Subject: six-axis pneumatic platform for our control laboratory

We teach and research the control of air-driven robots, and need a pneumatic Stewart platform: a six-legged hexapod that moves a round table in all six axes. We expect to take two a year.

It should carry 10 kg, bolted down with M6 screws on a flat top, and each leg should reach 500 mm/s. We want at least 90 mm of heave and, from mid-height and one at a time, 12° of tilt, 15° of yaw and 40 mm of sideways travel. Parked, it should stand no higher than 400 mm and fit inside a 600 mm circle. Two students carry it between rooms, so 20 kg is the limit. It stands loose on a bench for lessons, and we bolt it down for fast work. The rooms are dry and heated.

The valve board and controller are ours. The board gives each leg two 4 mm tubes at 6 bar, and can shut every tube within 10 ms. The controller reads 0 to 5 V signals and I2C; we need each leg's length and the table's rotation.

Student code goes wrong. A valve stuck open must not break the machine, and on a stop or a power cut the load must stay up.

We aim at €6,000 apiece without valves and controller, and want to buy wearing parts from catalogues. I understand that your workshop does turning, welding, sheet metal, milling, printing and fitting, with outside firms for castings, extrusions, moulding, cutting, grinding, heat treatment and plating.

The designer's answer:

**What the legs have to push**

With 10 kg aboard, the legs lift about 14.6 kg: the load, a 2 kg platform and six upper leg halves of 0.44 kg. At rest they lean 26°, so each carries 14.6 × 9.81 / (6 × cos 26°) = 27 N. Tilted and shifted poses load them unevenly; I estimate 110 N of push and 62 N of pull at worst.

A 20 mm piston at 6 bar pushes 314 mm² × 0.6 MPa = 188 N and, with its 8 mm rod, pulls 158 N. A 16 mm piston would push 121 N, only a tenth over the worst pose, with nothing left for friction and acceleration. I take 20 mm.

The 90 mm of heave sets the stroke. With 100 mm the platform rises 108 mm. An 80 mm cylinder, in a leg 20 mm shorter, gives 88 mm and misses.

**Six feet in pairs, six balls in pairs**

If feet and balls were spaced evenly round their circles, every leg would lie in a radial plane and none could resist yaw. So the feet stand in three pairs, 26° apart on a 430 mm circle, and the balls in three pairs turned 60° from them. Each newton along a leg then gives 49 N mm about the vertical axis.

Bringing each upper pair together at one point would brace well too, but needs two balls on one centre, which isn't a catalogue part. I keep the balls 58 mm apart, on a line 120 mm from the middle.

Each leg has a universal joint below and a ball joint above. Balls at both ends would let the leg spin about itself and wind up its tubes.

**A leg built round catalogue units**

The price aim decides here. A cylinder with a built-in position sensor is tidy but dear, so I use a standard ISO 6432 cylinder with a separate rod potentiometer beside it. All six legs use the same pieces.

The cylinder could stand on the line of the joints, which would avoid bending. But it would then occupy the middle of both end plates, where the joints' own screws go. I set cylinder and potentiometer 30 mm either side, between two flat plates. The price is a moment of 188 N × 30 mm = 5.6 N m at full force.

An 8 mm guide rod, in a linear ball bush on the cylinder's nose, shares that moment with the other two rods. I estimate 47 N on the bush, which is rated at 274 N. The foot plate sees 36 MPa at its middle and the head plate about 20 MPa.

The piston rod is ordered 5 mm longer than standard. Drawn in, the head plate then stops 1.8 mm above the potentiometer. The potentiometer's moving parts keep 4.5 mm in hand at the lower end and 7.5 mm at the upper, so the cylinder's caps end the stroke, never the potentiometer.

**A heavy ring and a light table**

The base lies loose, so weight helps it. A ring of S235, 470 mm outside, 330 inside and 12.7 thick, weighs about 8.5 kg; in aluminium it would be 3 kg and slide sooner. At 20 mm thick it would take the robot over 20 kg. It is laser-cut, which needs no tooling for two a year, then drilled, tapped, milled at the joint seats and zinc plated.

At a 40° bend a foot plate's end comes within 10 mm of the ring. That leaves no room for a bolt's head and the tool that turns it, so the hold-down holes are tapped M16 and the bolts come up through the bench.

The table moves, so it is 6061-T6: 300 mm across, 14 thick, with three windows. Three milled blocks under its spokes carry the ball studs, splayed 20° to follow the legs. Six M6 clearance holes further in stay free for the load, with screws from below. A block can also be moved inward along its row; the limits of travel must then be worked out again.

**When a valve sticks**

From rest, one leg running out alone brings a ball's neck against its socket after about 70 mm, before its piston is home. A wider ball joint doesn't help: at 38° neighbouring head plates meet.

So I limit the blow. Each fitting has a fixed orifice at the port, 1.2 mm at the rear and 1.1 at the front, which also works with a tube pulled off. With no help from the stop circuit, I estimate a blow of 38 N m, and up to 44 in the worst poses. At 38 N m the 9 mm neck sees 32 × 38,000 / (π × 9³) = 530 MPa and yields at 900. The rod ends would be the weak place: the piston rod's thread reaches about 520 MPa, and the potentiometer rod's shoulder 380. At 44 N m that makes 520 × 44 / 38 = 602 and 380 × 44 / 38 = 440, where rods in the usual C45 and 303 stainless yield at 565 and 400. So I order both rods in quenched and tempered 42CrMo4, which yields at 900, at a higher price. That leaves the ball bush and the guide rod's thread as the weak places, at 382 of 392 N and 452 of 500 MPa.

**How the pieces are made**

At two robots a year every piece that we make comes from bar or plate. Top plate, blocks, foot plates, brackets and head plates are milled; sleeves and bush spacers are turned from the same alloy. The C45 guide rods are turned, hardened where the bush runs, and ground. Cylinders, potentiometers, both kinds of joint, ball bushes and fittings are bought. Dry, heated rooms let the aluminium and the ground rods stay bare.

**Air, signals and stopping**

Every leg takes a straight fitting below and a swivelling elbow above, for 4 mm tube. Its two tubes and one cable are tied to the barrel and loop round the universal joint. The potentiometer is a divider on 5 V. An inertial module under the table's hub gives rotation over I2C through an M8 socket.

There is no rod lock. On a stop the board shuts all twelve tubes and the legs stand on trapped air, so the controller lifts off only with 3 bar on the rod sides.

**Building and repairing a leg**

Three rigid rods in one plate could bind. The piston and guide rods therefore pass through 9 mm holes and find their own line. Their lock nuts are tightened with the leg stroked by hand and drawn in, and the two foot screws go in last.

The table stands on a post while the legs are screwed into their blocks. Each leg is then drawn out into its seat in the ring and screwed from below. One leg can be taken out the same way.

**Check against the request**

- 10 kg: met by estimate with the load centred, but open for stops in the worst poses: 188 N against 110 N of push and 158 N against 62 N of pull. With 3 bar kept on the rod side for a stop, though, 188 − 264 × 0.3 = 109 N of push is left, just under those 110 N and with nothing for friction, so the pressures for the worst poses must be worked out before release.
- 500 mm/s: to be tested; I expect the table to rise at 600 mm/s with the valves wide open, and so the legs to run at about 550. If they fall short, the orifices must grow and the blow be worked out again.
- Heave of 90 mm: met, 108 mm.
- Tilt of 12°: met; the balls move 26 mm up or down of the 50 available and turn less than 20° of 36°.
- Yaw of 15°: met, with strokes between 41 and 63 mm.
- Sideways 40 mm: met, with strokes between 37 and 67 mm.
- Height of 400 mm: met, 354 mm parked.
- 600 mm circle: met, about 510 mm over the potentiometers' plugs.
- 20 kg: met by estimate, about 17 kg; to be weighed.
- M6 load fixing, 4 mm tubes, 0 to 5 V and I2C: met, by six 6.6 mm holes, two push-in fittings a leg, dividers on 5 V and the inertial module.
- Stuck valve: to be tested. At 44 N m the ball stud's neck sees 530 × 44 / 38 = 614 of 900 MPa, the piston rod's thread 602 of 900 and the potentiometer rod's shoulder 440 of 900. The guide rod's thread, at 390 × 44 / 38 = 452 of 500 MPa, and the ball bush, at 330 × 44 / 38 = 382 of 392 N, come close to their limits and must be checked after the test. Margins so thin on an estimate don't show that they hold: the guide rod needs a stronger steel and the bush a higher rating before the design is released. First runs are at 2 bar, and after any such blow the legs are stroked by hand.
- Load stays up on a stop: missed if it is left long without power, since it creeps down as the seals leak; short stops are to be tested. To ask the laboratory: how long must it stay up? Locks on the rods would hold it for good, but cost more, need a third tube to each leg where the board gives two, and lengthen the legs, with only 400 − 354 = 46 mm of height to spare.
- €6,000: not costed. Catalogue units, one leg design and flat pieces serve it; the stronger rods and the guard work against it. Quotes must be added up before anything is ordered.
- Wearing parts from catalogues: missed in part. The guide rods are made, and cylinders and potentiometers need special rods. A catalogue shaft in a stronger steel must be sought for the guide, and the makers asked whether they supply the other two.

Other trade-offs remain. The 1.8 mm gap at each head plate has no guard, so hands stay off while air is on. Neighbouring legs pass within an estimated 4.4 mm in full yaw. On a loose ring the controller must hold the table to 0.3 g; for more, it is bolted down. With students and their code neither rule is enough, so safe lessons are missed for now: a clear guard, clamped to the bench round the robot, must keep hands out and the ring on the bench, with a door switch that trips the stop. Its height depends on the tallest load, which the laboratory must name. Still to be worked out are clamps that hold 17 + 10 = 27 kg sliding against the guard, and a door far enough off that the table stops before a hand arrives.

The guard isn't in the model that follows; before its release the pressures and the holding time must be settled, the guide rod and its bush strengthened, and the guard designed and tried with the stop circuit.

design.py (build123d, millimetres) builds the pieces and their assembly, and ends with product, the parts list, where each made piece names the folder of its shop programs. Its other words: bodies: what moves as one, the first standing still; joins: how the copies of a body hold; joints: a tree, each at 0 in the pose drawn; stops: copies that meet at the end of a range; loops: pins that close a linkage; cables: drawn only; order: each copy with the way it comes from, and how far; show: about six seconds of the product at work; yearly: how many are made in a year; spec: the ratings, loads, sizes and flows of such a product; turn: leaves its place by turning; drives: what moves each axis; tools: tool points with their payload. Part 1 of 2:

FILE: design.py
"""Pneumatic Gough-Stewart platform: six equal legs between a steel ring and a spoked top plate."""

from math import cos, hypot, radians, sin, sqrt, tan

from build123d import *


# ---------------------------------------------------------------- general
LEAD_IN = 0.5  # chamfer on pilots, seats and bores
EDGE_BREAK = 0.4  # chamfer on the cut edges of ring and top plate, by which the robot is carried
PILOT_PLAY = 0.1  # comes off every spigot and tongue
PITCH = {3: 0.5, 6: 1, 8: 1.25, 12: 1.75, 16: 2}
TAP_DRILL = {3: 2.5, 6: 5, 8: 6.8, 16: 14}
CLEARANCE = {3: 3.4, 6: 6.6, 8: 9, 12: 13.5}
DRILL_POINT = 140

# ---------------------------------------------------------------- base ring
RING_D = 470
RING_BORE = 330
RING_T = 12.7
JOINT_R = 215  # circle of the universal joints
HOLD_DOWN_R = 185  # a hole inside each joint, to bolt the ring to a bench for fast moves under load
HOLD_DOWN_D = 16  # tapped M16 for bolts that come up through the bench and end flush, since the foot plates swing low over these holes
HOLD_DOWN_MOUTH_D = 19
HOLD_DOWN_SPREAD = 14  # each hole from the middle of its pair
PAIR_ANGLES = (240, 0, 120)
PAIR_SPREAD = 13  # each joint from the middle of its pair; the closer the pair, the better the legs brace the platform
RING_SINK_D = 28.4  # under the ring; sinks an ISO 10642 M12 head 0.75 clear of the table
TOOLING_D = 3
TOOLING_R = 204
TOOLING_SPREAD = 24

# ---------------------------------------------------------------- top plate
TOP_D = 300
TOP_T = 14
TOP_BORE = 20
TOP_CHAMFER = 0.8
SPOKE_ANGLES = (180, 300, 60)
SPOKE_HALF = 17  # degrees
WINDOW_OUTER_R = 130
WINDOW_HUB_R = 30
WINDOW_CORNER_R = 13
WINDOW_NOSE_R = 10
LEDGE_W = 3
LEDGE_DEPTH = 9
ROW_PITCH = 30
ROW_RADII = tuple(45 + n * ROW_PITCH for n in range(4))
ROW_SINK_D = 11
ROW_SINK_DEPTH = 6.5
KEYWAY_W = 12  # under each row of holes
KEYWAY_DEPTH = 2.5

# ---------------------------------------------------------------- connecting block
BALL_R = (ROW_RADII[-1] + ROW_RADII[-2]) / 2  # platform's middle to the line of two balls
BALL_SPREAD = 29  # each ball from the middle of its block
BALL_DROP = 39  # ball centres under the top plate
STUD_SPLAY = 20
BLOCK_L = 72
BLOCK_W = 20
BLOCK_H = 24
FLANGE_L = 48
FLANGE_W = 32
FLANGE_T = 9
BLOCK_CORNER_R = 3
TONGUE_L = 44
TONGUE_H = 2
STUD_TAP_DEPTH = 14
STUD_DRILL_DEPTH = 16.5
BLOCK_SCREW_L = 30

# ---------------------------------------------------------------- universal joint, bought (origin: where the pins cross)
YOKE_D = 24
YOKE_L = 21  # to the face of the ring or foot plate
YOKE_MOUTH_D = 13.5  # countersink, clears the run-out of the screw's thread
YOKE_FLATS = 22
YOKE_FLATS_L = 8
HUB_SEAT_DEPTH = 3  # each hub sinks into a seat with two flats, which centres and clocks it
HUB_SEAT_PLAY = 0.15
HUB_SEAT_CORNER_R = 2.1
FORK_GAP = 13
FORK_DEPTH = 12.5
FORK_ROOT_R = 2.3
EAR_REACH = 5.5  # from the pin
EAR_R = 5
PIN_D = 6
PIN_PLAY = 0.02  # in the ears; the pins are tight in the block
PIN_L = 23
PIN_CHAMFER = 0.3
CROSS_W = FORK_GAP - 0.1
CROSS_H = 11
CROSS_CORNER = 1.2
CROSS_CHAMFER = 0.8
RIVET_D = 3  # through both sleeves and the pin
RIVET_HEAD_D = 5  # countersunk flush in the sleeves' ends
YOKE_SCREW_L = 20

# ---------------------------------------------------------------- air cylinder, ISO 6432 (origin: shoulder behind the nose)
BORE = 20
STROKE = 100
BARREL_D = 21.3
CYL_L = 158  # over both caps
CAP_D = 27
CAP_FLATS = 24
CAP_L = 15
CAP_SPIGOT_L = 6
CRIMP = (2, 1, 0.5)  # groove rolled into each end of the barrel: from the end, radius, depth
MOUNT_D = 22  # ISO 6432 nose and tail, M22 x 1.5
MOUNT_PITCH = 1.5
NOSE_L = 18
TAIL_L = 20
TAIL_FLATS = 16
TAIL_EYE_D = 8
ROD_D = 8
ROD_EXTENSION = 5  # ordered with the cylinder, so that the piston stops before the head plate meets the potentiometer
ROD_OUT = 24 + ROD_EXTENSION  # ISO 6432: shoulder to the rod's thread, retracted
ROD_THREAD_L = 25  # ordered 5 longer than ISO 6432, to pass the lock nut's nylon ring
PORT_D = 9.73  # ISO 228 G1/8
PORT_PITCH = 0.907
PORT_DEPTH = 8  # takes an ISO 7 R1/8 at its longest, 7.4
NEEDLE_D = 4
NEEDLE_ANGLE = 60  # from the port
NEEDLE_THREAD = (0.5, 2.3)  # from and to, under the cap's face
NEEDLE_SEAT = 4.5
NEEDLE_RING = (2.3, 1)  # O-ring as fitted: bore, cord
BYPASS_R, BYPASS_D = 8, 0.8  # the cushion's bypass, which opens into the needle's bore under its O-ring
CUSHION_D = 11
CUSHION_L = 8
CAP_FLOOR = 2  # behind the room into which the port opens
CUSHION_SEAL = (14, 2.5)  # outside, width
ROD_BUSH = (11, 12)  # outside, length
ROD_SEAL = (14, 4)  # outside, width
PISTON_L = CYL_L - 2 * (CAP_L + CAP_SPIGOT_L) - STROKE
PISTON_Z = CAP_L + CAP_SPIGOT_L - CYL_L  # its rear face, retracted
PISTON_CORE_D = 14
PISTON_SEAL_W = 3.2
PISTON_RING_W = 2.5  # magnet and wear band
PISTON_SEAL_Z, MAGNET_Z, BAND_Z = 1, 5.2, 8.3  # from the piston's rear face
NOSE_NUT = (27, 6)  # across flats, height
PRESSURE = 6  # bar

# ---------------------------------------------------------------- push-in fittings (origin: under the hexagon)
TUBE_D = 4
FITTING_HEX = 10
FITTING_THREAD_L = 7.5  # ISO 7 R1/8 with a sealing coat; the taper is drawn parallel
FITTING_HOME = 6.5  # of that thread in the port when wrenched tight
FITTING_L = 13
FITTING_BORE = 3
REAR_ORIFICE, FRONT_ORIFICE = 1.2, 1.1  # at the port end of each fitting: the loaded platform rises and sinks at 600 mm/s with the valves wide open
ORIFICE_L = 1.5
COLLAR_L = 3.5
ELBOW_HEX_H = 5
ELBOW_D = 10.5
ELBOW_H = 14
ELBOW_REACH = 15
ELBOW_BARREL = (12, 8)  # round the tube: outside, length
ELBOW_RING = (11, 1)  # steel, at its mouth: outside, length

# ---------------------------------------------------------------- potentiometer (origin: middle of its foot)
POT_D = 35
POT_L = 223
POT_CAP_D = 36
POT_CAP_L = 19.5
POT_BORE = 29
POT_RIB_PITCH = 12  # degrees
POT_RIBS = 11  # in each of two fields, with a smooth band over each screw port between them
POT_FLUTE = (9, 0.2)  # radius, depth
POT_ROD_D = 10
POT_STUD_L = 17.5
POT_SHANK_L = 5  # of the stud, plain, so that no thread lies at the shoulder where the head plate bends it
POT_TAP_DEPTH = 11
POT_BUSH = (14, 12)  # outside, length
POT_PLAY = 0.06  # of the rod in its bush and of its shoe in the case
POT_RAIL_W = 5
POT_KEY = (4, 4)  # hexagon socket that holds the rod against its nut: across flats, depth
SHOE_Z = 24  # the rod's second bearing, retracted
SHOE_L = 10
EARTH_TAB = (4.8, 0.8, 6)  # DIN 46244 blade for the cable's screen: width, thickness, length
EARTH_TAB_ROOT = 3  # in the cap
EARTH_TAB_Z = 2.5
EARTH_TAB_ANGLE = 50  # from the plug
EARTH_TAB_RISE = 30
POT_SCREW_R = 14.5
POT_NOTCH = (6.2, 3.5)  # for each screw's head, open to the cap's rim: width, depth
POT_SCREW_L = 25
PLUG_W = 15
PLUG_Z = 12
PLUG_OUT = 25
TRACK_X = 11  # face of the track from the axis
TRACK_W = 12
TRACK_Z = (60, 200)
SLIDER_Z = 78  # retracted
SLIDER_L = 18
SLIDER_PLAY = 0.4  # more than the shoe has, so that it bears no side load
LEAD_D = 0.8
LEAD_PITCH = 3

# ---------------------------------------------------------------- leg (origin: universal joint; x outward, z along the leg)
AXIS_OFFSET = 30  # cylinder inward, potentiometer outward
FOOT_W = 25
FOOT_T = 12
FOOT_SCREW_L = 20
SLEEVE_D = 28
SLEEVE_L = 31
FOOT_PILOT_D = 14  # of sleeve and potentiometer
SLEEVE_BORE_DEPTH = 22
SLEEVE_RELIEF = 3.15
SLEEVE_RELIEF_D = MOUNT_D + 0.4
PILOT_L = 2  # of sleeve, potentiometer and ball socket
PILOT_ROOM = 0.5  # under each pilot
GUIDE_REACH = 31  # from the cylinder
GUIDE_ANGLE = -51
GUIDE_D = 8
GUIDE_L = 205
GUIDE_STUB = 10  # over the head plate
GUIDE_THREAD_L = 35
GUIDE_HEAD = (10.5, 3)  # across, high
GUIDE_LAND = 0.8
BRACKET_T = 6
BRACKET_BACK = 15  # behind the cylinder's axis
BRACKET_BACK_W = 28
BRACKET_END_W = 22
BRACKET_OVERHANG = 11
BRACKET_CORNER_R = 1.5
BRACKET_HOLE = 22.2
BRACKET_SLOT_DEPTH = 1.2  # over two flats of the front cap, so that the nose nut can't drag the bracket round
BUSH_D, BUSH_L = 15, 24  # linear ball bush 8 x 15 x 24
BUSH_SPAN, BUSH_GROOVE_W, BUSH_GROOVE_D = 17.5, 1.1, 14.3
CIRCLIP_T = 1
SPACER_D, SPACER_BORE, SPACER_L = 17.2, 15.1, 4.5  # between the bracket and each circlip; they leave the bush 0.5 of end play
HEAD_T = 8
HEAD_L = 77
HEAD_BACK = 7.5  # long edge from the line of the rods
HEAD_END_W = 13
HEAD_TIP_W = 12
HEAD_TIP = 7.5  # past the guide rod
HEAD_CORNER_R = 1.5
POT_ROD_HOLE = 8.4  # ISO 273 fine; piston rod and guide rod float in medium holes until their nuts are tight
SOCKET_SCREW_L = 20
NUT_FLATS, NUT_H = 13, 6.8  # ISO 4032 M8

# ---------------------------------------------------------------- axial ball joint, bought (origin: ball centre)
# A leg that runs away brings a neck onto its flare before its own piston is home. The fittings' orifices hold that blow, with the payload
# aboard and no help from the stop relay, to about 38 N m: 530 MPa in the neck (yields at 900), 520 at the piston rod's thread (900),
# 380 at the potentiometer rod's shoulder (900), 390 at the guide rod's thread (500), and 330 N on the ball bush (392 at standstill).
# The worst poses reach 44 N m, and all of these rise with it; piston rods in C45 and potentiometer rods in 303 would yield there.
BALL_D = 19
BALL_SWING = 36  # degrees each way, until the neck lies along the socket's flare; at 38 neighbouring head plates would meet
LINER_T = 0.8
LINER_BACK = 0.6  # behind the flare, so that the neck stops on steel
NECK_D = 9
NECK_L = 15
NECK_R = 1  # into the ball and the collar
STUD_COLLAR_D = 13
STUD_FLATS = 11
STUD_L = 21  # centre to shoulder
STUD_THREAD_L = 12
SOCKET_L = 32
SOCKET_HEAD_D = 24
SOCKET_SHANK_D = 13
SOCKET_COLLAR_D = 16
SOCKET_COLLAR_L = 5
SOCKET_TAPER_L = 2
SOCKET_FLATS = 14
SOCKET_PILOT_D = 12
SOCKET_TAP_DEPTH = 17
SOCKET_RIM_Z = 6.2  # rolled over ball and liner
BOOT_WALL = 1
BOOT_SKIRT = 1  # past the ball's centre, so that it still covers the rim at full swing
BOOT_LIP_D = 11
BOOT_BEAD_R = 0.9
BOOT_FOLD = (18, 2, 9.5)  # its shoulder: across, radius, height
BOOT_STRETCH = 0.06  # of lip and bead, which are drawn unstretched

# ---------------------------------------------------------------- inertial module, under the hub, clear of the rows of holes and of the blocks in all their places
IMU_SIZE = (17, 26, 1.6)
IMU_R, IMU_ANGLE = 16, 120  # its screws from the platform's middle
IMU_HOLES = 20
IMU_HEADER = (4, 10.5, 5)
IMU_LEAD_D = 2.4  # four cores
IMU_LEAD_BEND = 8
JACK_R, JACK_ANGLE = 20, 0  # its M8 socket from the platform's middle
JACK_SIZE = (11, 12, 12)
IMU_SPACER_L = 3
IMU_SCREW_L = 10
IMU_TAP_DEPTH = 6.5
IMU_DRILL_DEPTH = 8.5

# ---------------------------------------------------------------- how each leg's parts are turned, degrees
PORT_TURN = tuple(GUIDE_ANGLE + 60 * flat for flat in (3, 2, 2, 2, 2, 2))  # by the flat of the cap that the bracket takes
ELBOW_TURN = (270, 205, 90, 90, 120, 90)  # each swivelled so that its tube clears the potentiometer
PLUG_TURN = (20, 50, 20, 20, 100, 20)

# ---------------------------------------------------------------- worked out
FOOT_TOP = YOKE_L + FOOT_T
SHOULDER_Z = FOOT_TOP + SLEEVE_L + CYL_L
HEAD_Z = SHOULDER_Z + ROD_OUT + NUT_H
LEG_L = HEAD_Z + HEAD_T + SOCKET_L
GUIDE_X = GUIDE_REACH * cos(radians(GUIDE_ANGLE)) - AXIS_OFFSET
GUIDE_Y = GUIDE_REACH * sin(radians(GUIDE_ANGLE))
GUIDE_TOP = HEAD_Z + HEAD_T + GUIDE_STUB
BRACKET_Z = SHOULDER_Z - BRACKET_SLOT_DEPTH
HUB_END = YOKE_L + HUB_SEAT_DEPTH
JOINT_Z = RING_T + YOKE_L
BALL_BEARING = radians(60 - PAIR_SPREAD)  # a base joint from the spoke that its leg carries
LEG_RUN = hypot(JOINT_R * cos(BALL_BEARING) - BALL_R, JOINT_R * sin(BALL_BEARING) - BALL_SPREAD)
BALL_Z = JOINT_Z + sqrt(LEG_L**2 - LEG_RUN**2)
TOP_Z = BALL_Z + BALL_DROP  # underside of the top plate

UP = (Align.CENTER, Align.CENTER, Align.MIN)
DOWN = (Align.CENTER, Align.CENTER, Align.MAX)
FLIP = Rot(180, 0, 0)
SIDES = (-1, 1)


def polar(r, angle, z=0):
    return Vector(r * cos(radians(angle)), r * sin(radians(angle)), z)


def stud_place(side):
    """A ball stud under its block: origin at the ball, z up the stud."""
    return Pos(0, side * BALL_SPREAD, -BALL_DROP) * Rot(side * STUD_SPLAY, 0, 0)


TOP = Pos(0, 0, TOP_Z)
BLOCKS = [TOP * Rot(0, 0, angle) * Pos(BALL_R, 0, 0) for angle in SPOKE_ANGLES]
JOINT_ANGLES = [pair + side * PAIR_SPREAD for pair in PAIR_ANGLES for side in SIDES]
LOWER_YOKES = [Rot(0, 0, angle) * Pos(JOINT_R, 0, JOINT_Z) for angle in JOINT_ANGLES]
STUDS = [BLOCKS[(k + 1) // 2 % 3] * stud_place(-1 if k % 2 else 1) for k in range(6)]
LEG_AXES = [(stud.position - yoke.position).normalized() for stud, yoke in zip(STUDS, LOWER_YOKES)]
FIRST_PINS = [polar(1, angle) for angle in JOINT_ANGLES]
SECOND_PINS = [axis.cross(pin).normalized() for axis, pin in zip(LEG_AXES, FIRST_PINS)]
CROSSES = [Plane(yoke.position, x_dir=a, z_dir=a.cross(b)).location for yoke, a, b in zip(LOWER_YOKES, FIRST_PINS, SECOND_PINS)]
LEGS = [Plane(yoke.position, x_dir=b.cross(axis), z_dir=axis).location for yoke, b, axis in zip(LOWER_YOKES, SECOND_PINS, LEG_AXES)]


# ================================================================ sketches
def half_section(*points):
    """A closed outline of (radius, z) points, to revolve about z."""
    with BuildSketch(Plane.XZ) as section:
        Polygon(*points, align=None)
    return section.sketch


def ring_section(inside, outside, low, high):
    return half_section((inside / 2, low), (outside / 2, low), (outside / 2, high), (inside / 2, high))


def seat_section(d, depth):
    """A flat-bottomed seat with its lead-in, down from z = 0."""
    return half_section((0, 0), (d / 2 + LEAD_IN, 0), (d / 2, -LEAD_IN), (d / 2, -depth), (0, -depth))


def tapped_section(d, thread, drilled):
    """A blind tapped hole, down from z = 0, with the drill's point."""
    core = TAP_DRILL[d] / 2
    point = core / tan(radians(DRILL_POINT / 2))
    return half_section((0, 0), (d / 2, 0), (d / 2, -thread), (core, -thread), (core, -drilled), (0, -drilled - point))


def window_outline(inset=0):
    """The window that lies about +x, between two spokes."""
    half = 60 - SPOKE_HALF
    with BuildSketch() as window:
        Polygon((0, 0), tuple(polar(TOP_D, -half))[:2], tuple(polar(TOP_D, half))[:2], align=None)
        Circle(WINDOW_OUTER_R, mode=Mode.INTERSECT)
        Circle(WINDOW_HUB_R, mode=Mode.SUBTRACT)
        corners = window.vertices().filter_by(lambda v: abs(v.Y) > 1).sort_by(Axis.X)
        fillet(corners[2:], WINDOW_CORNER_R)
        fillet(window.vertices().filter_by(lambda v: abs(v.Y) > 1).sort_by(Axis.X)[:2], WINDOW_NOSE_R)
        if inset:
            offset(amount=-inset)
    return window.sketch


def block_outline():
    x, y = FLANGE_L / 2, FLANGE_W / 2
    u, v = BLOCK_W / 2, BLOCK_L / 2
    with BuildSketch() as outline:
        Polygon((x, -y), (x, y), (u, v), (-u, v), (-x, y), (-x, -y), (-u, -v), (u, -v), align=None)
        fillet(outline.vertices(), BLOCK_CORNER_R)
    return outline.sketch


def foot_outline():
    with BuildSketch() as outline:
        SlotCenterToCenter(2 * AXIS_OFFSET, FOOT_W)
    return outline.sketch


def head_outline():
    x, front, tip = HEAD_L / 2, HEAD_BACK - HEAD_END_W, GUIDE_Y - HEAD_TIP
    with BuildSketch() as outline:
        Polygon((x, front), (x, HEAD_BACK), (-x, HEAD_BACK), (-x, front), (GUIDE_X - HEAD_TIP_W / 2, tip), (GUIDE_X + HEAD_TIP_W / 2, tip), align=None)
        fillet(outline.vertices(), HEAD_CORNER_R)
    return outline.sketch


def bracket_outline():
    """Round the cylinder's nose, tapering to a square end along +x."""
    x = GUIDE_REACH + BRACKET_OVERHANG
    with BuildSketch() as outline:
        Polygon((x, -BRACKET_END_W / 2), (x, BRACKET_END_W / 2), (-BRACKET_BACK, BRACKET_BACK_W / 2), (-BRACKET_BACK, -BRACKET_BACK_W / 2), align=None)
        fillet(outline.vertices(), BRACKET_CORNER_R)
    return outline.sketch


def hub_seat_outline():
    """Takes the hub of a universal joint; its flats face along x."""
    with BuildSketch() as outline:
        Circle((YOKE_D + HUB_SEAT_PLAY) / 2)
        Rectangle(YOKE_FLATS + HUB_SEAT_PLAY, 2 * YOKE_D, mode=Mode.INTERSECT)
        fillet(outline.vertices(), HUB_SEAT_CORNER_R)
    return outline.sketch


# ================================================================ made pieces
RING_SEATS = [Rot(0, 0, angle) * Pos(JOINT_R, 0, 0) for angle in JOINT_ANGLES]
HOLD_DOWN_HOLES = [polar(HOLD_DOWN_R, pair + side * HOLD_DOWN_SPREAD) for pair in PAIR_ANGLES for side in SIDES]
TOOLING_HOLES = [polar(TOOLING_R, pair + side * TOOLING_SPREAD) for pair in PAIR_ANGLES for side in SIDES]


def make_base_ring():
    seat = hub_seat_outline()
    with BuildPart() as ring:
        Cylinder(RING_D / 2, RING_T, align=UP)
        with BuildSketch(Plane.XY.offset(RING_T)):
            with Locations(*RING_SEATS):
                add(seat)
        extrude(amount=-HUB_SEAT_DEPTH, mode=Mode.SUBTRACT)
        chamfer(ring.faces().sort_by(Axis.Z)[-1].inner_wires().edges(), LEAD_IN)
        Hole(RING_BORE / 2)
        chamfer(ring.edges().sort_by(SortBy.LENGTH)[-4:], EDGE_BREAK)  # rim and bore, on both faces
        with Locations(*[place * FLIP for place in RING_SEATS]):
            CounterSinkHole(CLEARANCE[12] / 2, RING_SINK_D / 2, counter_sink_angle=90)
        with Locations(*[hole + (0, 0, RING_T) for hole in HOLD_DOWN_HOLES]):
            CounterSinkHole(HOLD_DOWN_D / 2, HOLD_DOWN_MOUTH_D / 2, counter_sink_angle=90)  # M16
        with Locations(*[Pos(hole) * FLIP for hole in HOLD_DOWN_HOLES]):
            CounterSinkHole(HOLD_DOWN_D / 2, HOLD_DOWN_D / 2 + LEAD_IN, counter_sink_angle=90)  # leads the bolt in
        with Locations(*TOOLING_HOLES):
            Hole(TOOLING_D / 2)
    return ring.part


KEYWAY_FROM = ROW_RADII[0] - (TONGUE_L - ROW_PITCH) / 2 - PILOT_PLAY
KEYWAY_TO = BALL_R + TONGUE_L / 2 + PILOT_PLAY
IMU_SCREWS = [Rot(0, 0, angle) * Pos(r, side * IMU_HOLES / 2, 0) for r, angle in ((IMU_R, IMU_ANGLE), (JACK_R, JACK_ANGLE)) for side in SIDES]


def make_top_plate():
    with BuildPart() as plate:
        Cylinder(TOP_D / 2, TOP_T, align=UP)
        chamfer(plate.edges().sort_by(Axis.Z)[-1], TOP_CHAMFER)
        chamfer(plate.edges().sort_by(Axis.Z)[0], EDGE_BREAK)
        for inset, depth in ((0, LEDGE_DEPTH), (LEDGE_W, TOP_T)):
            window = window_outline(inset)
            with BuildSketch(Plane.XY.offset(TOP_T)):
                with PolarLocations(0, 3, SPOKE_ANGLES[0] + 60):
                    add(window)
            extrude(amount=-depth, mode=Mode.SUBTRACT)
        with Locations((0, 0, TOP_T)):
            Hole(TOP_BORE / 2)
        with Locations(*[polar(r, angle, TOP_T) for r in ROW_RADII for angle in SPOKE_ANGLES]):
            CounterBoreHole(CLEARANCE[6] / 2, ROW_SINK_D / 2, ROW_SINK_DEPTH)
        with BuildSketch():  # keyways for the blocks' tongues
            with PolarLocations((KEYWAY_FROM + KEYWAY_TO) / 2, 3, SPOKE_ANGLES[0]):
                SlotOverall(KEYWAY_TO - KEYWAY_FROM, KEYWAY_W)
        extrude(amount=KEYWAY_DEPTH, mode=Mode.SUBTRACT)
        underside, _, ledges, _, top = plate.faces().filter_by(Plane.XY).group_by(Axis.Z)
        chamfer([edge for face in underside + ledges + top for edge in face.inner_wires().edges()], EDGE_BREAK)  # windows, bore, counterbores and keyways
        hole = revolve(tapped_section(3, IMU_TAP_DEPTH, IMU_DRILL_DEPTH), Axis.Z, mode=Mode.PRIVATE)
        with Locations(*[place * FLIP for place in IMU_SCREWS]):
            add(hole, mode=Mode.SUBTRACT)
    return plate.part


def make_connecting_block():
    seats = [stud_place(side) * Pos(0, 0, STUD_L) * FLIP for side in SIDES]
    with BuildPart() as block:
        extrude(block_outline(), amount=-BLOCK_H)
        with Locations(*[(side * (BLOCK_W + FLANGE_L) / 2, 0, -FLANGE_T) for side in SIDES]):
            Box(FLANGE_L, BLOCK_L, BLOCK_H, align=DOWN, mode=Mode.SUBTRACT)  # leaves the flange on both sides
        with Locations(*seats):
            Box(FLANGE_L, FLANGE_L, BLOCK_H, align=UP, mode=Mode.SUBTRACT)  # sloped seats of the studs
        hole = revolve(tapped_section(8, STUD_TAP_DEPTH, STUD_DRILL_DEPTH), Axis.Z, mode=Mode.PRIVATE)
        with Locations(*seats):
            add(hole, mode=Mode.SUBTRACT)
        with BuildSketch():
            SlotOverall(TONGUE_L, KEYWAY_W - PILOT_PLAY)
        extrude(amount=TONGUE_H)
        chamfer(block.edges().group_by(Axis.Z)[-1], LEAD_IN)
        with Locations((-ROW_PITCH / 2, 0, TONGUE_H), (ROW_PITCH / 2, 0, TONGUE_H)):
            Hole(6 / 2)  # M6
    return block.part


def make_foot_plate():
    hub_seat, ends = hub_seat_outline(), [(side * AXIS_OFFSET, 0, FOOT_T) for side in SIDES]
    with BuildPart() as plate:
        extrude(foot_outline(), amount=FOOT_T)
        with BuildSketch():
            add(hub_seat, rotation=90)
        extrude(amount=HUB_SEAT_DEPTH, mode=Mode.SUBTRACT)
        chamfer(plate.faces().sort_by(Axis.Z)[0].inner_wires().edges(), LEAD_IN)
        with Locations((0, 0, FOOT_T)):
            CounterSinkHole(CLEARANCE[12] / 2, CLEARANCE[12] / 2 + LEAD_IN, counter_sink_angle=90)
        pilot_seat = revolve(seat_section(FOOT_PILOT_D, PILOT_L + PILOT_ROOM), Axis.Z, mode=Mode.PRIVATE)
        with Locations(*ends):
            add(pilot_seat, mode=Mode.SUBTRACT)
            Hole(CLEARANCE[8] / 2)
    return plate.part


def make_cylinder_sleeve():
    r, pilot, mount, floor = SLEEVE_D / 2, (FOOT_PILOT_D - PILOT_PLAY) / 2, MOUNT_D / 2, SLEEVE_L - SLEEVE_BORE_DEPTH
    with BuildPart() as sleeve:
        revolve(half_section(
            (8 / 2, -PILOT_L), (pilot - LEAD_IN, -PILOT_L), (pilot, LEAD_IN - PILOT_L), (pilot, 0),  # M8 in the pilot
            (r - LEAD_IN, 0), (r, LEAD_IN), (r, SLEEVE_L - LEAD_IN), (r - LEAD_IN, SLEEVE_L),
            (mount, SLEEVE_L), (mount, floor), (8 / 2, floor)), Axis.Z)  # M22 x 1.5 for the ISO 6432 tail
        revolve(ring_section(0, SLEEVE_RELIEF_D, floor, floor + SLEEVE_RELIEF), Axis.Z, mode=Mode.SUBTRACT)
    return sleeve.part


def make_guide_bracket():
    with BuildPart() as bracket:
        extrude(bracket_outline(), amount=BRACKET_T)
        Box(CAP_FLATS + PILOT_PLAY, 2 * BRACKET_BACK_W, BRACKET_SLOT_DEPTH, align=UP, mode=Mode.SUBTRACT)
        with Locations((0, 0, BRACKET_T)):
            Hole(BRACKET_HOLE / 2)  # over the ISO 6432 nose
        with Locations((GUIDE_REACH, 0, BRACKET_T)):
            CounterSinkHole(BUSH_D / 2, BUSH_D / 2 + PIN_CHAMFER, counter_sink_angle=90)  # H7
    return bracket.part


def make_bush_spacer():
    with BuildPart() as spacer:
        Cylinder(SPACER_D / 2, SPACER_L, align=UP)
        Hole(SPACER_BORE / 2)
    return spacer.part


def make_guide_rod():
    across, high = GUIDE_HEAD
    with BuildPart() as rod:
        Cylinder(GUIDE_D / 2, GUIDE_L, align=UP)  # M8 at the top
        chamfer(rod.edges().sort_by(Axis.Z)[-1], 0.8)
        revolve(half_section((0, 0), (across / 2, 0), (across / 2, GUIDE_LAND), (GUIDE_D / 2, high), (0, high)), Axis.Z)  # flared head
    return rod.part


def make_head_plate():
    with BuildPart() as plate:
        extrude(head_outline(), amount=HEAD_T)
        seat = revolve(seat_section(SOCKET_PILOT_D, PILOT_L + PILOT_ROOM), Axis.Z, mode=Mode.PRIVATE)
        with Locations((0, 0, HEAD_T)):
            add(seat, mode=Mode.SUBTRACT)
            Hole(CLEARANCE[8] / 2)
        with Locations((-AXIS_OFFSET, 0, 0), (GUIDE_X, GUIDE_Y, 0)):
            Hole(CLEARANCE[8] / 2)
        with Locations((AXIS_OFFSET, 0, 0)):
            Hole(POT_ROD_HOLE / 2)
    return plate.part


# ================================================================ bought: universal joint
def make_yoke():
    r, pin = YOKE_D / 2, (PIN_D + PIN_PLAY) / 2
    with BuildPart() as yoke:
        with BuildSketch(Plane.XZ):
            with BuildLine():
                Polyline((0, r), (0, -HUB_END), (r, -HUB_END), (r, 0))
                CenterArc((0, 0), r, 0, 90)  # ball-shaped tips clear the other fork
            make_face()
        revolve(axis=Axis.Z)
        with Locations(*[(side * YOKE_FLATS, 0, -HUB_END) for side in SIDES]):
            Box(YOKE_FLATS, YOKE_D, YOKE_FLATS_L, align=UP, mode=Mode.SUBTRACT)  # flats, under the ears
        chamfer(yoke.edges().group_by(Axis.Z)[0], LEAD_IN)
        with BuildSketch(Plane.YZ) as ears:
            with Locations((0, -FORK_DEPTH)):
                Rectangle(2 * YOKE_D, YOKE_D + FORK_DEPTH, align=(Align.CENTER, Align.MIN))
                Rectangle(2 * EAR_REACH, FORK_DEPTH + EAR_REACH, align=(Align.CENTER, Align.MIN), mode=Mode.SUBTRACT)
            fillet(ears.vertices().group_by(Axis.Y)[1], EAR_R)
            fillet(ears.vertices().group_by(Axis.Y)[0].sort_by(Axis.X)[1:3], FORK_ROOT_R)
        extrude(amount=YOKE_D, both=True, mode=Mode.SUBTRACT)
        with BuildSketch(Plane.XZ):
            RectangleRounded(FORK_GAP, 2 * FORK_DEPTH, FORK_ROOT_R)
        extrude(amount=YOKE_D, both=True, mode=Mode.SUBTRACT)
        Cylinder(pin, 2 * YOKE_D, rotation=(0, 90, 0), mode=Mode.SUBTRACT)
        with Locations(Pos(0, 0, -HUB_END) * FLIP):
            CounterSinkHole(12 / 2, YOKE_MOUTH_D / 2, HUB_END, counter_sink_angle=90)  # M12
    return yoke.part


def make_cross_block():
    with BuildPart() as block:
        with BuildSketch() as outline:
            Rectangle(CROSS_W, CROSS_W)
            chamfer(outline.vertices(), CROSS_CORNER)
        extrude(amount=CROSS_H / 2, both=True)
        levels = block.edges().group_by(Axis.Z)
        chamfer(levels[0] + levels[-1], CROSS_CHAMFER)
        with Locations(Rot(0, 90, 0), Rot(90, 0, 0)):
            Hole(PIN_D / 2)
    return block.part


def make_cross_pin():
    with BuildPart() as pin:
        Cylinder(PIN_D / 2, PIN_L)
        chamfer(pin.edges().filter_by(GeomType.CIRCLE), PIN_CHAMFER)
        Cylinder(RIVET_D / 2, 2 * PIN_D, rotation=(90, 0, 0), mode=Mode.SUBTRACT)
    return pin.part


def make_pin_sleeve():
    length = (PIN_L - PIN_D) / 2
    with BuildPart() as sleeve:
        Cylinder(PIN_D / 2, length, align=UP)
        chamfer(sleeve.edges().filter_by(GeomType.CIRCLE), PIN_CHAMFER)
        with Locations((0, 0, length)):
            CounterSinkHole(RIVET_D / 2, RIVET_HEAD_D / 2, counter_sink_angle=90)
    return sleeve.part


def make_cross_rivet():
    r, head, end = RIVET_D / 2, RIVET_HEAD_D / 2, PIN_L / 2
    with BuildPart() as rivet:
        revolve(half_section((0, -end), (head, -end), (r, head - r - end), (r, end + r - head), (head, end), (0, end)), Axis.Z)
    return rivet.part


# ================================================================ bought: axial ball joint
def swing_section(back=0):
    """The cone that the neck sweeps, from the ball's centre upward."""
    swing = radians(BALL_SWING)
    r = (NECK_D / 2 + back) / cos(swing)
    return half_section((0, 0), (r, 0), (r + NECK_L * tan(swing), NECK_L), (0, NECK_L))


def make_ball_socket():
    head, shank, collar = SOCKET_HEAD_D / 2, SOCKET_SHANK_D / 2, SOCKET_COLLAR_D / 2
    pilot, end, top = (SOCKET_PILOT_D - PILOT_PLAY) / 2, -SOCKET_L - PILOT_L, SOCKET_COLLAR_L - SOCKET_L
    rim, bowl = (sqrt(head**2 - SOCKET_RIM_Z**2), SOCKET_RIM_Z), (shank, -sqrt(head**2 - shank**2))
    with BuildPart() as socket:
        with BuildSketch(Plane.XZ):
            with BuildLine():
                Polyline(rim, (0, SOCKET_RIM_Z), (0, end), (pilot - LEAD_IN, end), (pilot, end + LEAD_IN), (pilot, -SOCKET_L),
                         (collar, -SOCKET_L), (collar, top), (shank, top + SOCKET_TAPER_L), bowl)
                ThreePointArc(bowl, (head, 0), rim)
            make_face()
        revolve(axis=Axis.Z)
        Sphere(BALL_D / 2 + LINER_T, mode=Mode.SUBTRACT)
        revolve(swing_section(), Axis.Z, mode=Mode.SUBTRACT)
        with Locations((0, 0, end)):
            Cylinder(8 / 2, SOCKET_TAP_DEPTH, align=UP, mode=Mode.SUBTRACT)  # M8
        with Locations(*[(0, side * SOCKET_FLATS, -SOCKET_L) for side in SIDES]):
            Box(SOCKET_HEAD_D, SOCKET_FLATS, 2 * SOCKET_COLLAR_L, align=UP, mode=Mode.SUBTRACT)  # spanner flats
    return socket.part


def make_ball_liner():
    """The rolled rim presses it onto the ball, which has no play."""
    with BuildPart() as liner:
        Sphere(BALL_D / 2 + LINER_T)
        Sphere(BALL_D / 2, mode=Mode.SUBTRACT)
        revolve(swing_section(LINER_BACK), Axis.Z, mode=Mode.SUBTRACT)
    return liner.part


def make_ball_stud():
    ball, neck, collar, end = BALL_D / 2, NECK_D / 2, STUD_COLLAR_D / 2, STUD_L + STUD_THREAD_L
    root = (neck, sqrt(ball**2 - neck**2))
    with BuildPart() as stud:
        with BuildSketch(Plane.XZ) as section:
            with BuildLine():
                Polyline(root, (neck, NECK_L), (collar - LEAD_IN, NECK_L), (collar, NECK_L + LEAD_IN), (collar, STUD_L),
                         (8 / 2, STUD_L), (8 / 2, end - 0.8), (8 / 2 - 0.8, end), (0, end), (0, -ball))  # M8
                ThreePointArc((0, -ball), (ball, 0), root)
            make_face()
            fillet([section.vertices().sort_by_distance(corner)[0] for corner in (root, (neck, NECK_L))], NECK_R)
        revolve(axis=Axis.Z)
        with Locations(*[(side * STUD_FLATS, 0, NECK_L) for side in SIDES]):
            Box(STUD_FLATS, STUD_COLLAR_D, STUD_L, align=UP, mode=Mode.SUBTRACT)  # spanner flats
    return stud.part


def make_ball_boot():
    """A rubber bell that grips the stud's neck and slides on the socket's round head."""
    inside, (across, r, high), top = SOCKET_HEAD_D / 2 + 0.05, BOOT_FOLD, NECK_L - NECK_R
    with BuildPart() as boot:
        Sphere(inside + BOOT_WALL)
        split(bisect_by=Plane.XY.offset(-BOOT_SKIRT))
        Cylinder(BOOT_LIP_D / 2, top, align=UP)
        with Locations((0, 0, high)):
            Torus(across / 2, r)
        with Locations((0, 0, top - BOOT_BEAD_R / 2)):
            Torus(BOOT_LIP_D / 2, BOOT_BEAD_R)
        Sphere(inside, mode=Mode.SUBTRACT)
        with Locations((0, 0, -BOOT_SKIRT)):
            Torus(SOCKET_HEAD_D / 2 / (1 + BOOT_STRETCH) + BOOT_BEAD_R, BOOT_BEAD_R)
        Hole(NECK_D / 2 / (1 + BOOT_STRETCH))
    return boot.part


# ================================================================ bought: air cylinder
CRIMP_R = BARREL_D / 2 + CRIMP[1] - CRIMP[2]  # to the middle of the groove's radius
CRIMP_INSIDE = CRIMP[1] + (BARREL_D - BORE) / 2


def cylinder_cap():
    """What both caps share: outer face on z = 0, spigot downward, port toward +x."""
    inner, port = -CAP_L - CAP_SPIGOT_L, Pos(CAP_FLATS / 2, 0, -CAP_L / 2) * Rot(0, 90, 0)
    with BuildPart() as cap:
        Cylinder(CAP_D / 2, CAP_L, align=DOWN)
        chamfer(cap.edges().filter_by(GeomType.CIRCLE), LEAD_IN)
        with BuildSketch():
            RegularPolygon(CAP_FLATS / 2, 6, major_radius=False, rotation=30)
        extrude(amount=-CAP_L, mode=Mode.INTERSECT)
        Cylinder(BORE / 2, -inner, align=DOWN)
        with Locations((0, 0, -CAP_L - CRIMP[0])):
            Torus(CRIMP_R, CRIMP_INSIDE, mode=Mode.SUBTRACT)
        revolve(ring_section(0, CUSHION_D + 1, inner, -CAP_FLOOR), Axis.Z, mode=Mode.SUBTRACT)
        revolve(ring_section(0, CUSHION_SEAL[0], inner + 1, inner + 1 + CUSHION_SEAL[1]), Axis.Z, mode=Mode.SUBTRACT)
        with Locations(port):
            Cylinder(PORT_D / 2, PORT_DEPTH, align=DOWN, mode=Mode.SUBTRACT)
    return cap.part


def needle_place(z):
    return Rot(0, 0, NEEDLE_ANGLE) * Pos(CAP_FLATS / 2, 0, z) * Rot(0, 90, 0)


def make_cylinder_front_cap():
    cap = cylinder_cap()
    with BuildPart() as front:
        add(cap)
        Cylinder(MOUNT_D / 2, NOSE_L, align=UP)
        chamfer(front.edges().sort_by(Axis.Z)[-1], 0.9)
        Hole(ROD_D / 2 + 0.2)
        Cylinder(ROD_BUSH[0] / 2, ROD_BUSH[1], align=UP, mode=Mode.SUBTRACT)
        with Locations((0, 0, NOSE_L - 1)):
            Cylinder(ROD_SEAL[0] / 2, ROD_SEAL[1], align=DOWN, mode=Mode.SUBTRACT)
        with Locations(needle_place(-CAP_L / 2)):
            CounterBoreHole(0.8, NEEDLE_D / 2, NEEDLE_SEAT, CAP_FLATS / 2)
        with Locations(polar(BYPASS_R, NEEDLE_ANGLE, -CAP_L / 2)):
            Cylinder(BYPASS_D / 2, CAP_L, align=DOWN, mode=Mode.SUBTRACT)  # the cushion's bypass
    return front.part


def make_cylinder_rear_cap():
    cap = cylinder_cap()
    with BuildPart() as rear:
        Cylinder(MOUNT_D / 2, TAIL_L, align=DOWN)
        chamfer(rear.edges().sort_by(Axis.Z)[0], 0.9)
        Box(MOUNT_D, TAIL_FLATS, TAIL_L, align=DOWN, mode=Mode.INTERSECT)
        with Locations((0, 0, TAIL_EYE_D - TAIL_L)):
            Cylinder(TAIL_EYE_D / 2, MOUNT_D, rotation=(90, 0, 0), mode=Mode.SUBTRACT)
        add(cap, rotation=(180, 0, 0))
        with Locations(needle_place(CAP_L / 2)):
            CounterBoreHole(0.8, NEEDLE_D / 2, NEEDLE_SEAT, CAP_FLATS / 2)
        with Locations(polar(BYPASS_R, NEEDLE_ANGLE, CAP_L / 2)):
            Cylinder(BYPASS_D / 2, CAP_L, align=UP, mode=Mode.SUBTRACT)  # the cushion's bypass
    return rear.part


def tube(inside, outside, length):
    with BuildPart() as part:
        revolve(ring_section(inside, outside, 0, length), Axis.Z)
    return part.part


def u_cup(inside, outside, width):
    """A lip seal whose hollow faces -z."""
    a, b = inside / 2, outside / 2
    with BuildPart() as seal:
        revolve(half_section((a, 0), (a + 0.7, 0), ((a + b) / 2 - 0.3, width / 2), ((a + b) / 2 + 0.3, width / 2), (b - 0.7, 0), (b, 0), (b, width), (a, width)), Axis.Z)
    return seal.part


def make_cylinder_barrel():
    length = CYL_L - 2 * CAP_L
    with BuildPart() as barrel:
        with BuildSketch(Plane.XZ):
            Polygon((BORE / 2, 0), (BARREL_D, 0), (BARREL_D, length), (BORE / 2, length), align=None)
            with Locations((CRIMP_R, CRIMP[0]), (CRIMP_R, length - CRIMP[0])):
                Circle(CRIMP_INSIDE)
                Circle(CRIMP[1], mode=Mode.SUBTRACT)
            Rectangle(BARREL_D / 2, length, align=Align.MIN, mode=Mode.INTERSECT)
        revolve(axis=Axis.Z)
    return barrel.part


def make_rod_bush():
    return tube(ROD_D + 0.06, *ROD_BUSH)


def make_rod_seal():
    return u_cup(ROD_D, *ROD_SEAL)


def make_cushion_seal():
    return tube(CUSHION_D, *CUSHION_SEAL)


def make_cushion_needle():
    (top, low), r, stem = NEEDLE_THREAD, NEEDLE_D / 2, NEEDLE_RING[0] / 2
    land = low + 1.3 * NEEDLE_RING[1]
    with BuildPart() as needle:
        revolve(half_section((0, -top), (r, -top), (r, -low), (stem, -low), (stem, -land), (r - 0.1, -land), (r - 0.1, -land - 0.4),
                             (0.9, -land - 0.4), (0.3, -NEEDLE_SEAT - 1.5), (0, -NEEDLE_SEAT - 1.5)), Axis.Z)
        Box(NEEDLE_D, 0.7, 2.6, mode=Mode.SUBTRACT)
    return needle.part


def make_needle_o_ring():
    """Seals the needle, and keeps it where it is set."""
    bore, cord = NEEDLE_RING
    with BuildPart() as ring:
        with Locations((0, 0, -NEEDLE_THREAD[1] - 0.65 * cord)):
            Torus((bore / 2 + NEEDLE_D / 2) / 2, cord / 2)
    return ring.part


def make_piston_rod():
    with BuildPart() as rod:
        revolve(ring_section(0, ROD_D, PISTON_Z, ROD_OUT + ROD_THREAD_L), Axis.Z)
        chamfer(rod.edges().sort_by(Axis.Z)[-1], 0.7)
        with Locations(*[(side * (ROD_D - 1), 0, ROD_OUT - 1) for side in SIDES]):
            Box(ROD_D - 1, ROD_D, 4, align=DOWN, mode=Mode.SUBTRACT)  # spanner flats
    return rod.part


def make_piston():
    with BuildPart() as piston:
        revolve(ring_section(0, CUSHION_D, -CUSHION_L, PISTON_L + CUSHION_L), Axis.Z)
        chamfer(piston.edges().filter_by(GeomType.CIRCLE), 1)
        Cylinder(BORE / 2 - 0.2, PISTON_L, align=UP)
        for low in (PISTON_SEAL_Z, PISTON_L - PISTON_SEAL_Z - PISTON_SEAL_W):
            revolve(ring_section(PISTON_CORE_D, BORE, low, low + PISTON_SEAL_W), Axis.Z, mode=Mode.SUBTRACT)
        revolve(ring_section(PISTON_CORE_D, BORE, MAGNET_Z, MAGNET_Z + PISTON_RING_W), Axis.Z, mode=Mode.SUBTRACT)
        revolve(ring_section(BORE - 3, BORE, BAND_Z, BAND_Z + PISTON_RING_W), Axis.Z, mode=Mode.SUBTRACT)
        Cylinder(ROD_D / 2, PISTON_L + CUSHION_L, align=UP, mode=Mode.SUBTRACT)
    return piston.part


def make_piston_seal():
    return u_cup(PISTON_CORE_D, BORE, PISTON_SEAL_W)


def make_piston_magnet():
    return tube(PISTON_CORE_D, BORE - 0.8, PISTON_RING_W)


def make_wear_band():
    return tube(BORE - 3, BORE - 0.06, PISTON_RING_W)


# ================================================================ bought: push-in fittings
def restrictor(orifice):
    """The bore through a fitting's thread, which narrows to the orifice at the port."""
    bore, end = FITTING_BORE / 2, -FITTING_THREAD_L
    return half_section((0, end), (orifice / 2, end), (orifice / 2, end + ORIFICE_L), (bore, end + ORIFICE_L + LEAD_IN), (bore, FITTING_L), (0, FITTING_L))


def fitting_stud(hex_h):
    with BuildPart() as stud:
        with BuildSketch():
            RegularPolygon(FITTING_HEX / 2, 6, major_radius=False)
        extrude(amount=hex_h)
        Cylinder(PORT_D / 2, FITTING_THREAD_L, align=DOWN)
        chamfer(stud.edges().sort_by(Axis.Z)[0], LEAD_IN)
    return stud.part


def tube_pocket(depth):
    """Room for the tube and for the collar's barbed sleeve, down from z = 0."""
    r = TUBE_D / 2
    with BuildPart() as pocket:
        revolve(half_section((0, 0), (r + 1, 0), (r + 1, -2.5), (r + 1.5, -2.5), (r + 1.5, -5.5), (r + 0.1, -5.5), (r + 0.1, -depth), (0, -depth)), Axis.Z)
    return pocket.part


def make_straight_fitting():
    stud, pocket = fitting_stud(FITTING_L - 3), tube_pocket(FITTING_L - 1)
    with BuildPart() as fitting:
        add(stud)
        Cylinder(FITTING_HEX / 2 - 0.2, FITTING_L, align=UP)
        with Locations((0, 0, FITTING_L)):
            add(pocket, mode=Mode.SUBTRACT)
        revolve(restrictor(REAR_ORIFICE), Axis.Z, mode=Mode.SUBTRACT)
    return fitting.part


def release_collar():
    with BuildPart() as collar:
        with BuildSketch(Plane.XY.offset(COLLAR_L)):
            Ellipse(6, 5)
        extrude(amount=-2)
        chamfer(collar.edges().sort_by(Axis.Z)[-1], LEAD_IN)
        r = TUBE_D / 2 + 1
        revolve(half_section((0, -4), (r - 0.2, -4), (r + 0.4, -2.5), (r, -2.5), (r, COLLAR_L - 1), (0, COLLAR_L - 1)), Axis.Z)  # sleeve with its barb
        Hole(TUBE_D / 2 + 0.1)
    return collar.part


def make_fitting_collar():
    return release_collar()


def make_elbow_collar():
    return release_collar()


def make_elbow_stud():
    stud = fitting_stud(ELBOW_HEX_H)
    with BuildPart() as part:
        add(stud)
        Cylinder(FITTING_BORE / 2 + 1.2, ELBOW_HEX_H + 4, align=UP)  # the body swivels on this
        revolve(restrictor(FRONT_ORIFICE), Axis.Z, mode=Mode.SUBTRACT)
    return part.part


ELBOW_MOUTH = Pos(ELBOW_REACH, 0, ELBOW_H) * Rot(0, 90, 0)


def make_elbow_body():
    pocket = tube_pocket(ELBOW_REACH + 2)
    with BuildPart() as body:
        revolve(ring_section(0, ELBOW_D - 1, ELBOW_HEX_H, ELBOW_H), Axis.Z)
        with Locations(ELBOW_MOUTH):
            Cylinder(ELBOW_D / 2, ELBOW_REACH + ELBOW_D / 2, align=DOWN)
            Cylinder(ELBOW_BARREL[0] / 2, ELBOW_BARREL[1], align=DOWN)
        fillet(body.faces().sort_by(Axis.X)[0].edges(), 3)
        with Locations(Pos(0, 0, ELBOW_HEX_H) * FLIP):
            CounterBoreHole(FITTING_BORE / 2, FITTING_BORE / 2 + 1.2, 4, ELBOW_H - ELBOW_HEX_H)
        with Locations(ELBOW_MOUTH):
            add(pocket, mode=Mode.SUBTRACT)
    return body.part


def make_elbow_ring():
    return tube(TUBE_D + 2, *ELBOW_RING)


# ================================================================ bought: potentiometer
PLUG = Pos(PLUG_OUT, 0, PLUG_Z) * Rot(0, 90, 0)
POT_SCREWS = [Pos(polar(POT_SCREW_R, angle, POT_L - POT_NOTCH[1])) for angle in (90, 270)]
POT_ROD_TOP = HEAD_Z - FOOT_TOP
LEAD_ROOM = (TRACK_X - 3, POT_D / 2 - 3)  # a pocket in the rear cap, from and to along x

def make_potentiometer_case():
    with BuildPart() as case:
        with BuildSketch(Plane.XY.offset(POT_CAP_L)):
            Circle(POT_D / 2)
            for middle in (0, 180):
                with PolarLocations(POT_D / 2 + POT_FLUTE[0] - POT_FLUTE[1], POT_RIBS, middle - (POT_RIBS - 1) * POT_RIB_PITCH / 2, POT_RIBS * POT_RIB_PITCH):
                    Circle(POT_FLUTE[0], mode=Mode.SUBTRACT)
            Circle(POT_BORE / 2, mode=Mode.SUBTRACT)
            with Locations((TRACK_X + 1.5, 0)):
                Rectangle(2.5, TRACK_W + 3, align=(Align.MIN, Align.CENTER))  # bed of the track
            with PolarLocations(POT_SCREW_R - 0.6, 2, 90):
                Rectangle(POT_RAIL_W, POT_RAIL_W)  # screw ports, on which the shoe runs
            with PolarLocations(POT_SCREW_R, 2, 90):
                Circle(3 / 2, mode=Mode.SUBTRACT)
        extrude(amount=POT_L - 2 * POT_CAP_L)
    return case.part


def make_potentiometer_earth_tab():
    width, t, length = EARTH_TAB
    with BuildPart() as tab:
        with BuildSketch(Plane(Pos(POT_CAP_D / 2, 0, EARTH_TAB_Z) * Rot(0, -EARTH_TAB_RISE, 0))) as blade:
            with Locations((-EARTH_TAB_ROOT, 0)):
                Rectangle(EARTH_TAB_ROOT + length, width, align=(Align.MIN, Align.CENTER))
            chamfer(blade.vertices().group_by(Axis.X)[-1], t)
        extrude(amount=t)
    return tab.part


def make_potentiometer_rear_cap():
    tab = make_potentiometer_earth_tab()
    with BuildPart() as cap:
        Cylinder(POT_CAP_D / 2, POT_CAP_L, align=UP)
        chamfer(cap.edges().sort_by(Axis.Z)[0], 1)
        Cylinder((FOOT_PILOT_D - PILOT_PLAY) / 2, PILOT_L, align=DOWN)
        chamfer(cap.edges().sort_by(Axis.Z)[0], LEAD_IN)
        with BuildSketch(Plane(PLUG * Pos(0, 0, -4))):
            RectangleRounded(PLUG_W, PLUG_W, 2)
        extrude(amount=-POT_D / 4)
        revolve(ring_section(0, 8, -PILOT_L, POT_TAP_DEPTH), Axis.Z, mode=Mode.SUBTRACT)  # M8
        with Locations((sum(LEAD_ROOM) / 2, 0, POT_CAP_L)):
            Box(LEAD_ROOM[1] - LEAD_ROOM[0], TRACK_W - 2, POT_CAP_L - PLUG_Z + 2, align=DOWN, mode=Mode.SUBTRACT)
        with Locations(PLUG):
            Cylinder(5, PLUG_OUT - LEAD_ROOM[1] + 1, align=DOWN, mode=Mode.SUBTRACT)
        add(tab, rotation=(0, 0, EARTH_TAB_ANGLE), mode=Mode.SUBTRACT)  # its slit
    return cap.part


def make_potentiometer_plug():
    with BuildPart() as plug:
        with BuildSketch():
            RectangleRounded(PLUG_W, PLUG_W, 2)
        extrude(amount=-4)
        Cylinder(5, PLUG_OUT - LEAD_ROOM[1] - 2, align=DOWN)
        Cylinder(5.8, 3, align=DOWN, mode=Mode.SUBTRACT)
        with Locations((5.4, 0, 0)):
            Box(1.6, 1.6, 3, align=DOWN)  # key
        with PolarLocations(3.3, 4, 45):
            Cylinder(0.6, 3, align=DOWN)  # pins
    return plug.part


def make_potentiometer_front_cap():
    with BuildPart() as cap:
        revolve(ring_section(POT_ROD_D + 0.4, POT_CAP_D, POT_L - POT_CAP_L, POT_L), Axis.Z)
        fillet(cap.edges().group_by(Axis.Z)[-1].sort_by(SortBy.LENGTH)[-1], 2)
        with Locations((0, 0, POT_L - 2)):
            Cylinder(POT_BUSH[0] / 2, POT_BUSH[1], align=DOWN, mode=Mode.SUBTRACT)
        with BuildSketch(Plane.XY.offset(POT_L)):
            with PolarLocations(POT_CAP_D / 2, 2, 90):
                SlotCenterToCenter(POT_CAP_D - 2 * POT_SCREW_R, POT_NOTCH[0])
        extrude(amount=-POT_NOTCH[1], mode=Mode.SUBTRACT)
        with Locations(*POT_SCREWS):
            Hole(3.2 / 2, POT_CAP_L)
    return cap.part


def make_potentiometer_screw():
    return cap_screw(3, POT_SCREW_L, 5.5)


def make_potentiometer_bush():
    return tube(POT_ROD_D + POT_PLAY, *POT_BUSH)


def make_potentiometer_track():
    with BuildPart() as track:
        with Locations((TRACK_X, 0, TRACK_Z[0])):
            Box(1.5, TRACK_W, TRACK_Z[1] - TRACK_Z[0], align=(Align.MIN, Align.CENTER, Align.MIN))
    return track.part


def make_potentiometer_rod():
    with BuildPart() as rod:
        revolve(ring_section(0, POT_ROD_D, SHOE_Z, POT_ROD_TOP), Axis.Z)
        with Locations((0, 0, POT_ROD_TOP)):
            Cylinder(8 / 2, POT_STUD_L, align=UP)  # M8
        chamfer(rod.edges().sort_by(Axis.Z)[-1], 0.7)
        extrude(hexagon(POT_KEY[0], POT_ROD_TOP + POT_STUD_L), amount=-POT_KEY[1], mode=Mode.SUBTRACT)
    return rod.part


def case_runner(z, length, play):
    """A block on the rod that runs in the case, between its two screw ports."""
    with BuildPart() as runner:
        with BuildSketch(Plane.XY.offset(z)):
            Circle((POT_BORE - play) / 2)
            Rectangle(2 * (TRACK_X - 3), POT_BORE, mode=Mode.INTERSECT)
            with PolarLocations(POT_SCREW_R - 0.6, 2, 90):
                Rectangle(POT_RAIL_W + play, POT_RAIL_W + play, mode=Mode.SUBTRACT)
            Circle(POT_ROD_D / 2, mode=Mode.SUBTRACT)
        extrude(amount=length)
    return runner.part


def make_potentiometer_shoe():
    return case_runner(SHOE_Z, SHOE_L, POT_PLAY)


def make_potentiometer_slider():
    return case_runner(SLIDER_Z, SLIDER_L, SLIDER_PLAY)


def make_potentiometer_wiper():
    back, top = TRACK_X - 3, SLIDER_Z + SLIDER_L - 2
    with BuildPart() as wiper:
        with BuildSketch(Plane.XZ):
            Polygon((back, top), (back, top - 5), (TRACK_X - 0.3, top - 13), (TRACK_X, top - 13), (back + 0.3, top - 5), (back + 0.3, top), align=None)
        extrude(amount=TRACK_W / 2 - 1, both=True)
        with Locations((TRACK_X, 0, top - 6)):
            Box(6, 3, 8, align=DOWN, mode=Mode.SUBTRACT)  # one finger on the track, one on the collector
    return wiper.part


# ================================================================ bought: other units
def make_linear_ball_bush():
    with BuildPart() as bush:
        Cylinder(BUSH_D / 2, BUSH_L, align=UP)
        chamfer(bush.edges().filter_by(GeomType.CIRCLE), 0.25)
        for low in ((BUSH_L - BUSH_SPAN) / 2, (BUSH_L + BUSH_SPAN) / 2 - BUSH_GROOVE_W):
            revolve(ring_section(BUSH_GROOVE_D, 2 * BUSH_D, low, low + BUSH_GROOVE_W), Axis.Z, mode=Mode.SUBTRACT)
        with Locations((0, 0, 0), (0, 0, BUSH_L)):
            Cylinder(0.4 * BUSH_D, 0.7, mode=Mode.SUBTRACT)  # the end seals lie a little inside
        Hole(GUIDE_D / 2 + 0.01)
    return bush.part


def make_bush_circlip():
    inner, lug, width, gap = BUSH_GROOVE_D / 2, 3.6, 2.2, 3.3  # DIN 471 15 x 1
    with BuildPart() as clip:
        with BuildSketch():
            with Locations((0, 0.2 * width)):
                Circle(inner + 0.8 * width)
            with Locations((-gap, -0.6 * inner), (gap, -0.6 * inner)):
                Rectangle(3.4, inner + lug, align=(Align.CENTER, Align.MAX))
            Circle(inner + lug, mode=Mode.INTERSECT)
            Circle(inner, mode=Mode.SUBTRACT)
            Rectangle(gap, inner + 2 * lug, align=(Align.CENTER, Align.MAX), mode=Mode.SUBTRACT)
            with Locations((-gap, -8.4), (gap, -8.4)):
                Circle(1.7 / 2, mode=Mode.SUBTRACT)  # for the pliers
        extrude(amount=CIRCLIP_T)
    return clip.part


IMU_HEADER_X = IMU_SIZE[0] - 6


def make_inertial_module():
    """Origin between its two screws; the chips and the header face +z."""
    w, length, t = IMU_SIZE
    with BuildPart() as module:
        with BuildSketch():
            with Locations((w / 2 - 3, 0)):
                RectangleRounded(w, length, 1.5)
            with Locations((0, -IMU_HOLES / 2), (0, IMU_HOLES / 2)):
                Circle(3.2 / 2, mode=Mode.SUBTRACT)
        extrude(amount=t)
        with Locations((1, -3.5, t), (1, 3.5, t), (6, -8, t), (6, 8, t)):
            Box(4, 4, 1, align=UP)  # gyroscope, accelerometer, compass, barometer
        with Locations((IMU_HEADER_X, 0, t)):
            Box(*IMU_HEADER, align=UP)  # four-way header with the lead's keyed housing on it, as one block
    return module.part


def make_module_socket():
    """An M8 four-pole socket with a keyway, on a foot for two screws; the mouth faces +z."""
    w, length, h = JACK_SIZE
    with BuildPart() as socket:
        with BuildSketch():
            RectangleRounded(w, IMU_SIZE[1] + 2, 2)
            with Locations((0, -IMU_HOLES / 2), (0, IMU_HOLES / 2)):
                Circle(3.2 / 2, mode=Mode.SUBTRACT)
        extrude(amount=IMU_SPACER_L + IMU_SIZE[2])
        Box(w, length, h, align=UP)
        Cylinder(8 / 2, h + 5, align=UP)  # IEC 61076-2-104, M8 x 1
        with Locations((0, 0, h + 5)):
            Hole(5.4 / 2, 5)
        with Locations((0, 0, h)):
            Box(3.4, 1, 4, align=(Align.MIN, Align.CENTER, Align.MIN), mode=Mode.SUBTRACT)
            with PolarLocations(1.7, 4, 45):
                Cylinder(0.5, 4, align=UP)  # pins
    return socket.part


def make_module_spacer():
    return tube(3.2, 6, IMU_SPACER_L)


# ================================================================ bought: screws and nuts
def hexagon(flats, z=0):
    with BuildSketch(Plane.XY.offset(z)) as sketch:
        RegularPolygon(flats / 2, 6, major_radius=False)
    return sketch.sketch


def cap_screw(d, length, head):
    """ISO 4762."""
    r, tip = d / 2, min(0.6, 0.12 * d)
    with BuildPart() as screw:
        revolve(half_section((0, -length), (r - tip, -length), (r, tip - length), (r, 0), (head / 2, 0), (head / 2, 0.9 * d), (head / 2 - 0.09 * d, d), (0, d)), Axis.Z)
        extrude(hexagon({3: 2.5, 6: 5, 8: 6, 12: 10}[d], d), amount=-0.55 * d, mode=Mode.SUBTRACT)
    return screw.part


def make_block_screw():
    return cap_screw(6, BLOCK_SCREW_L, 10)


def make_yoke_screw():
    return cap_screw(12, YOKE_SCREW_L, 18)


def make_socket_screw():
    return cap_screw(8, SOCKET_SCREW_L, 13)


def make_module_screw():
    return cap_screw(3, IMU_SCREW_L, 5.5)


RING_SCREW_HEAD = 26.9
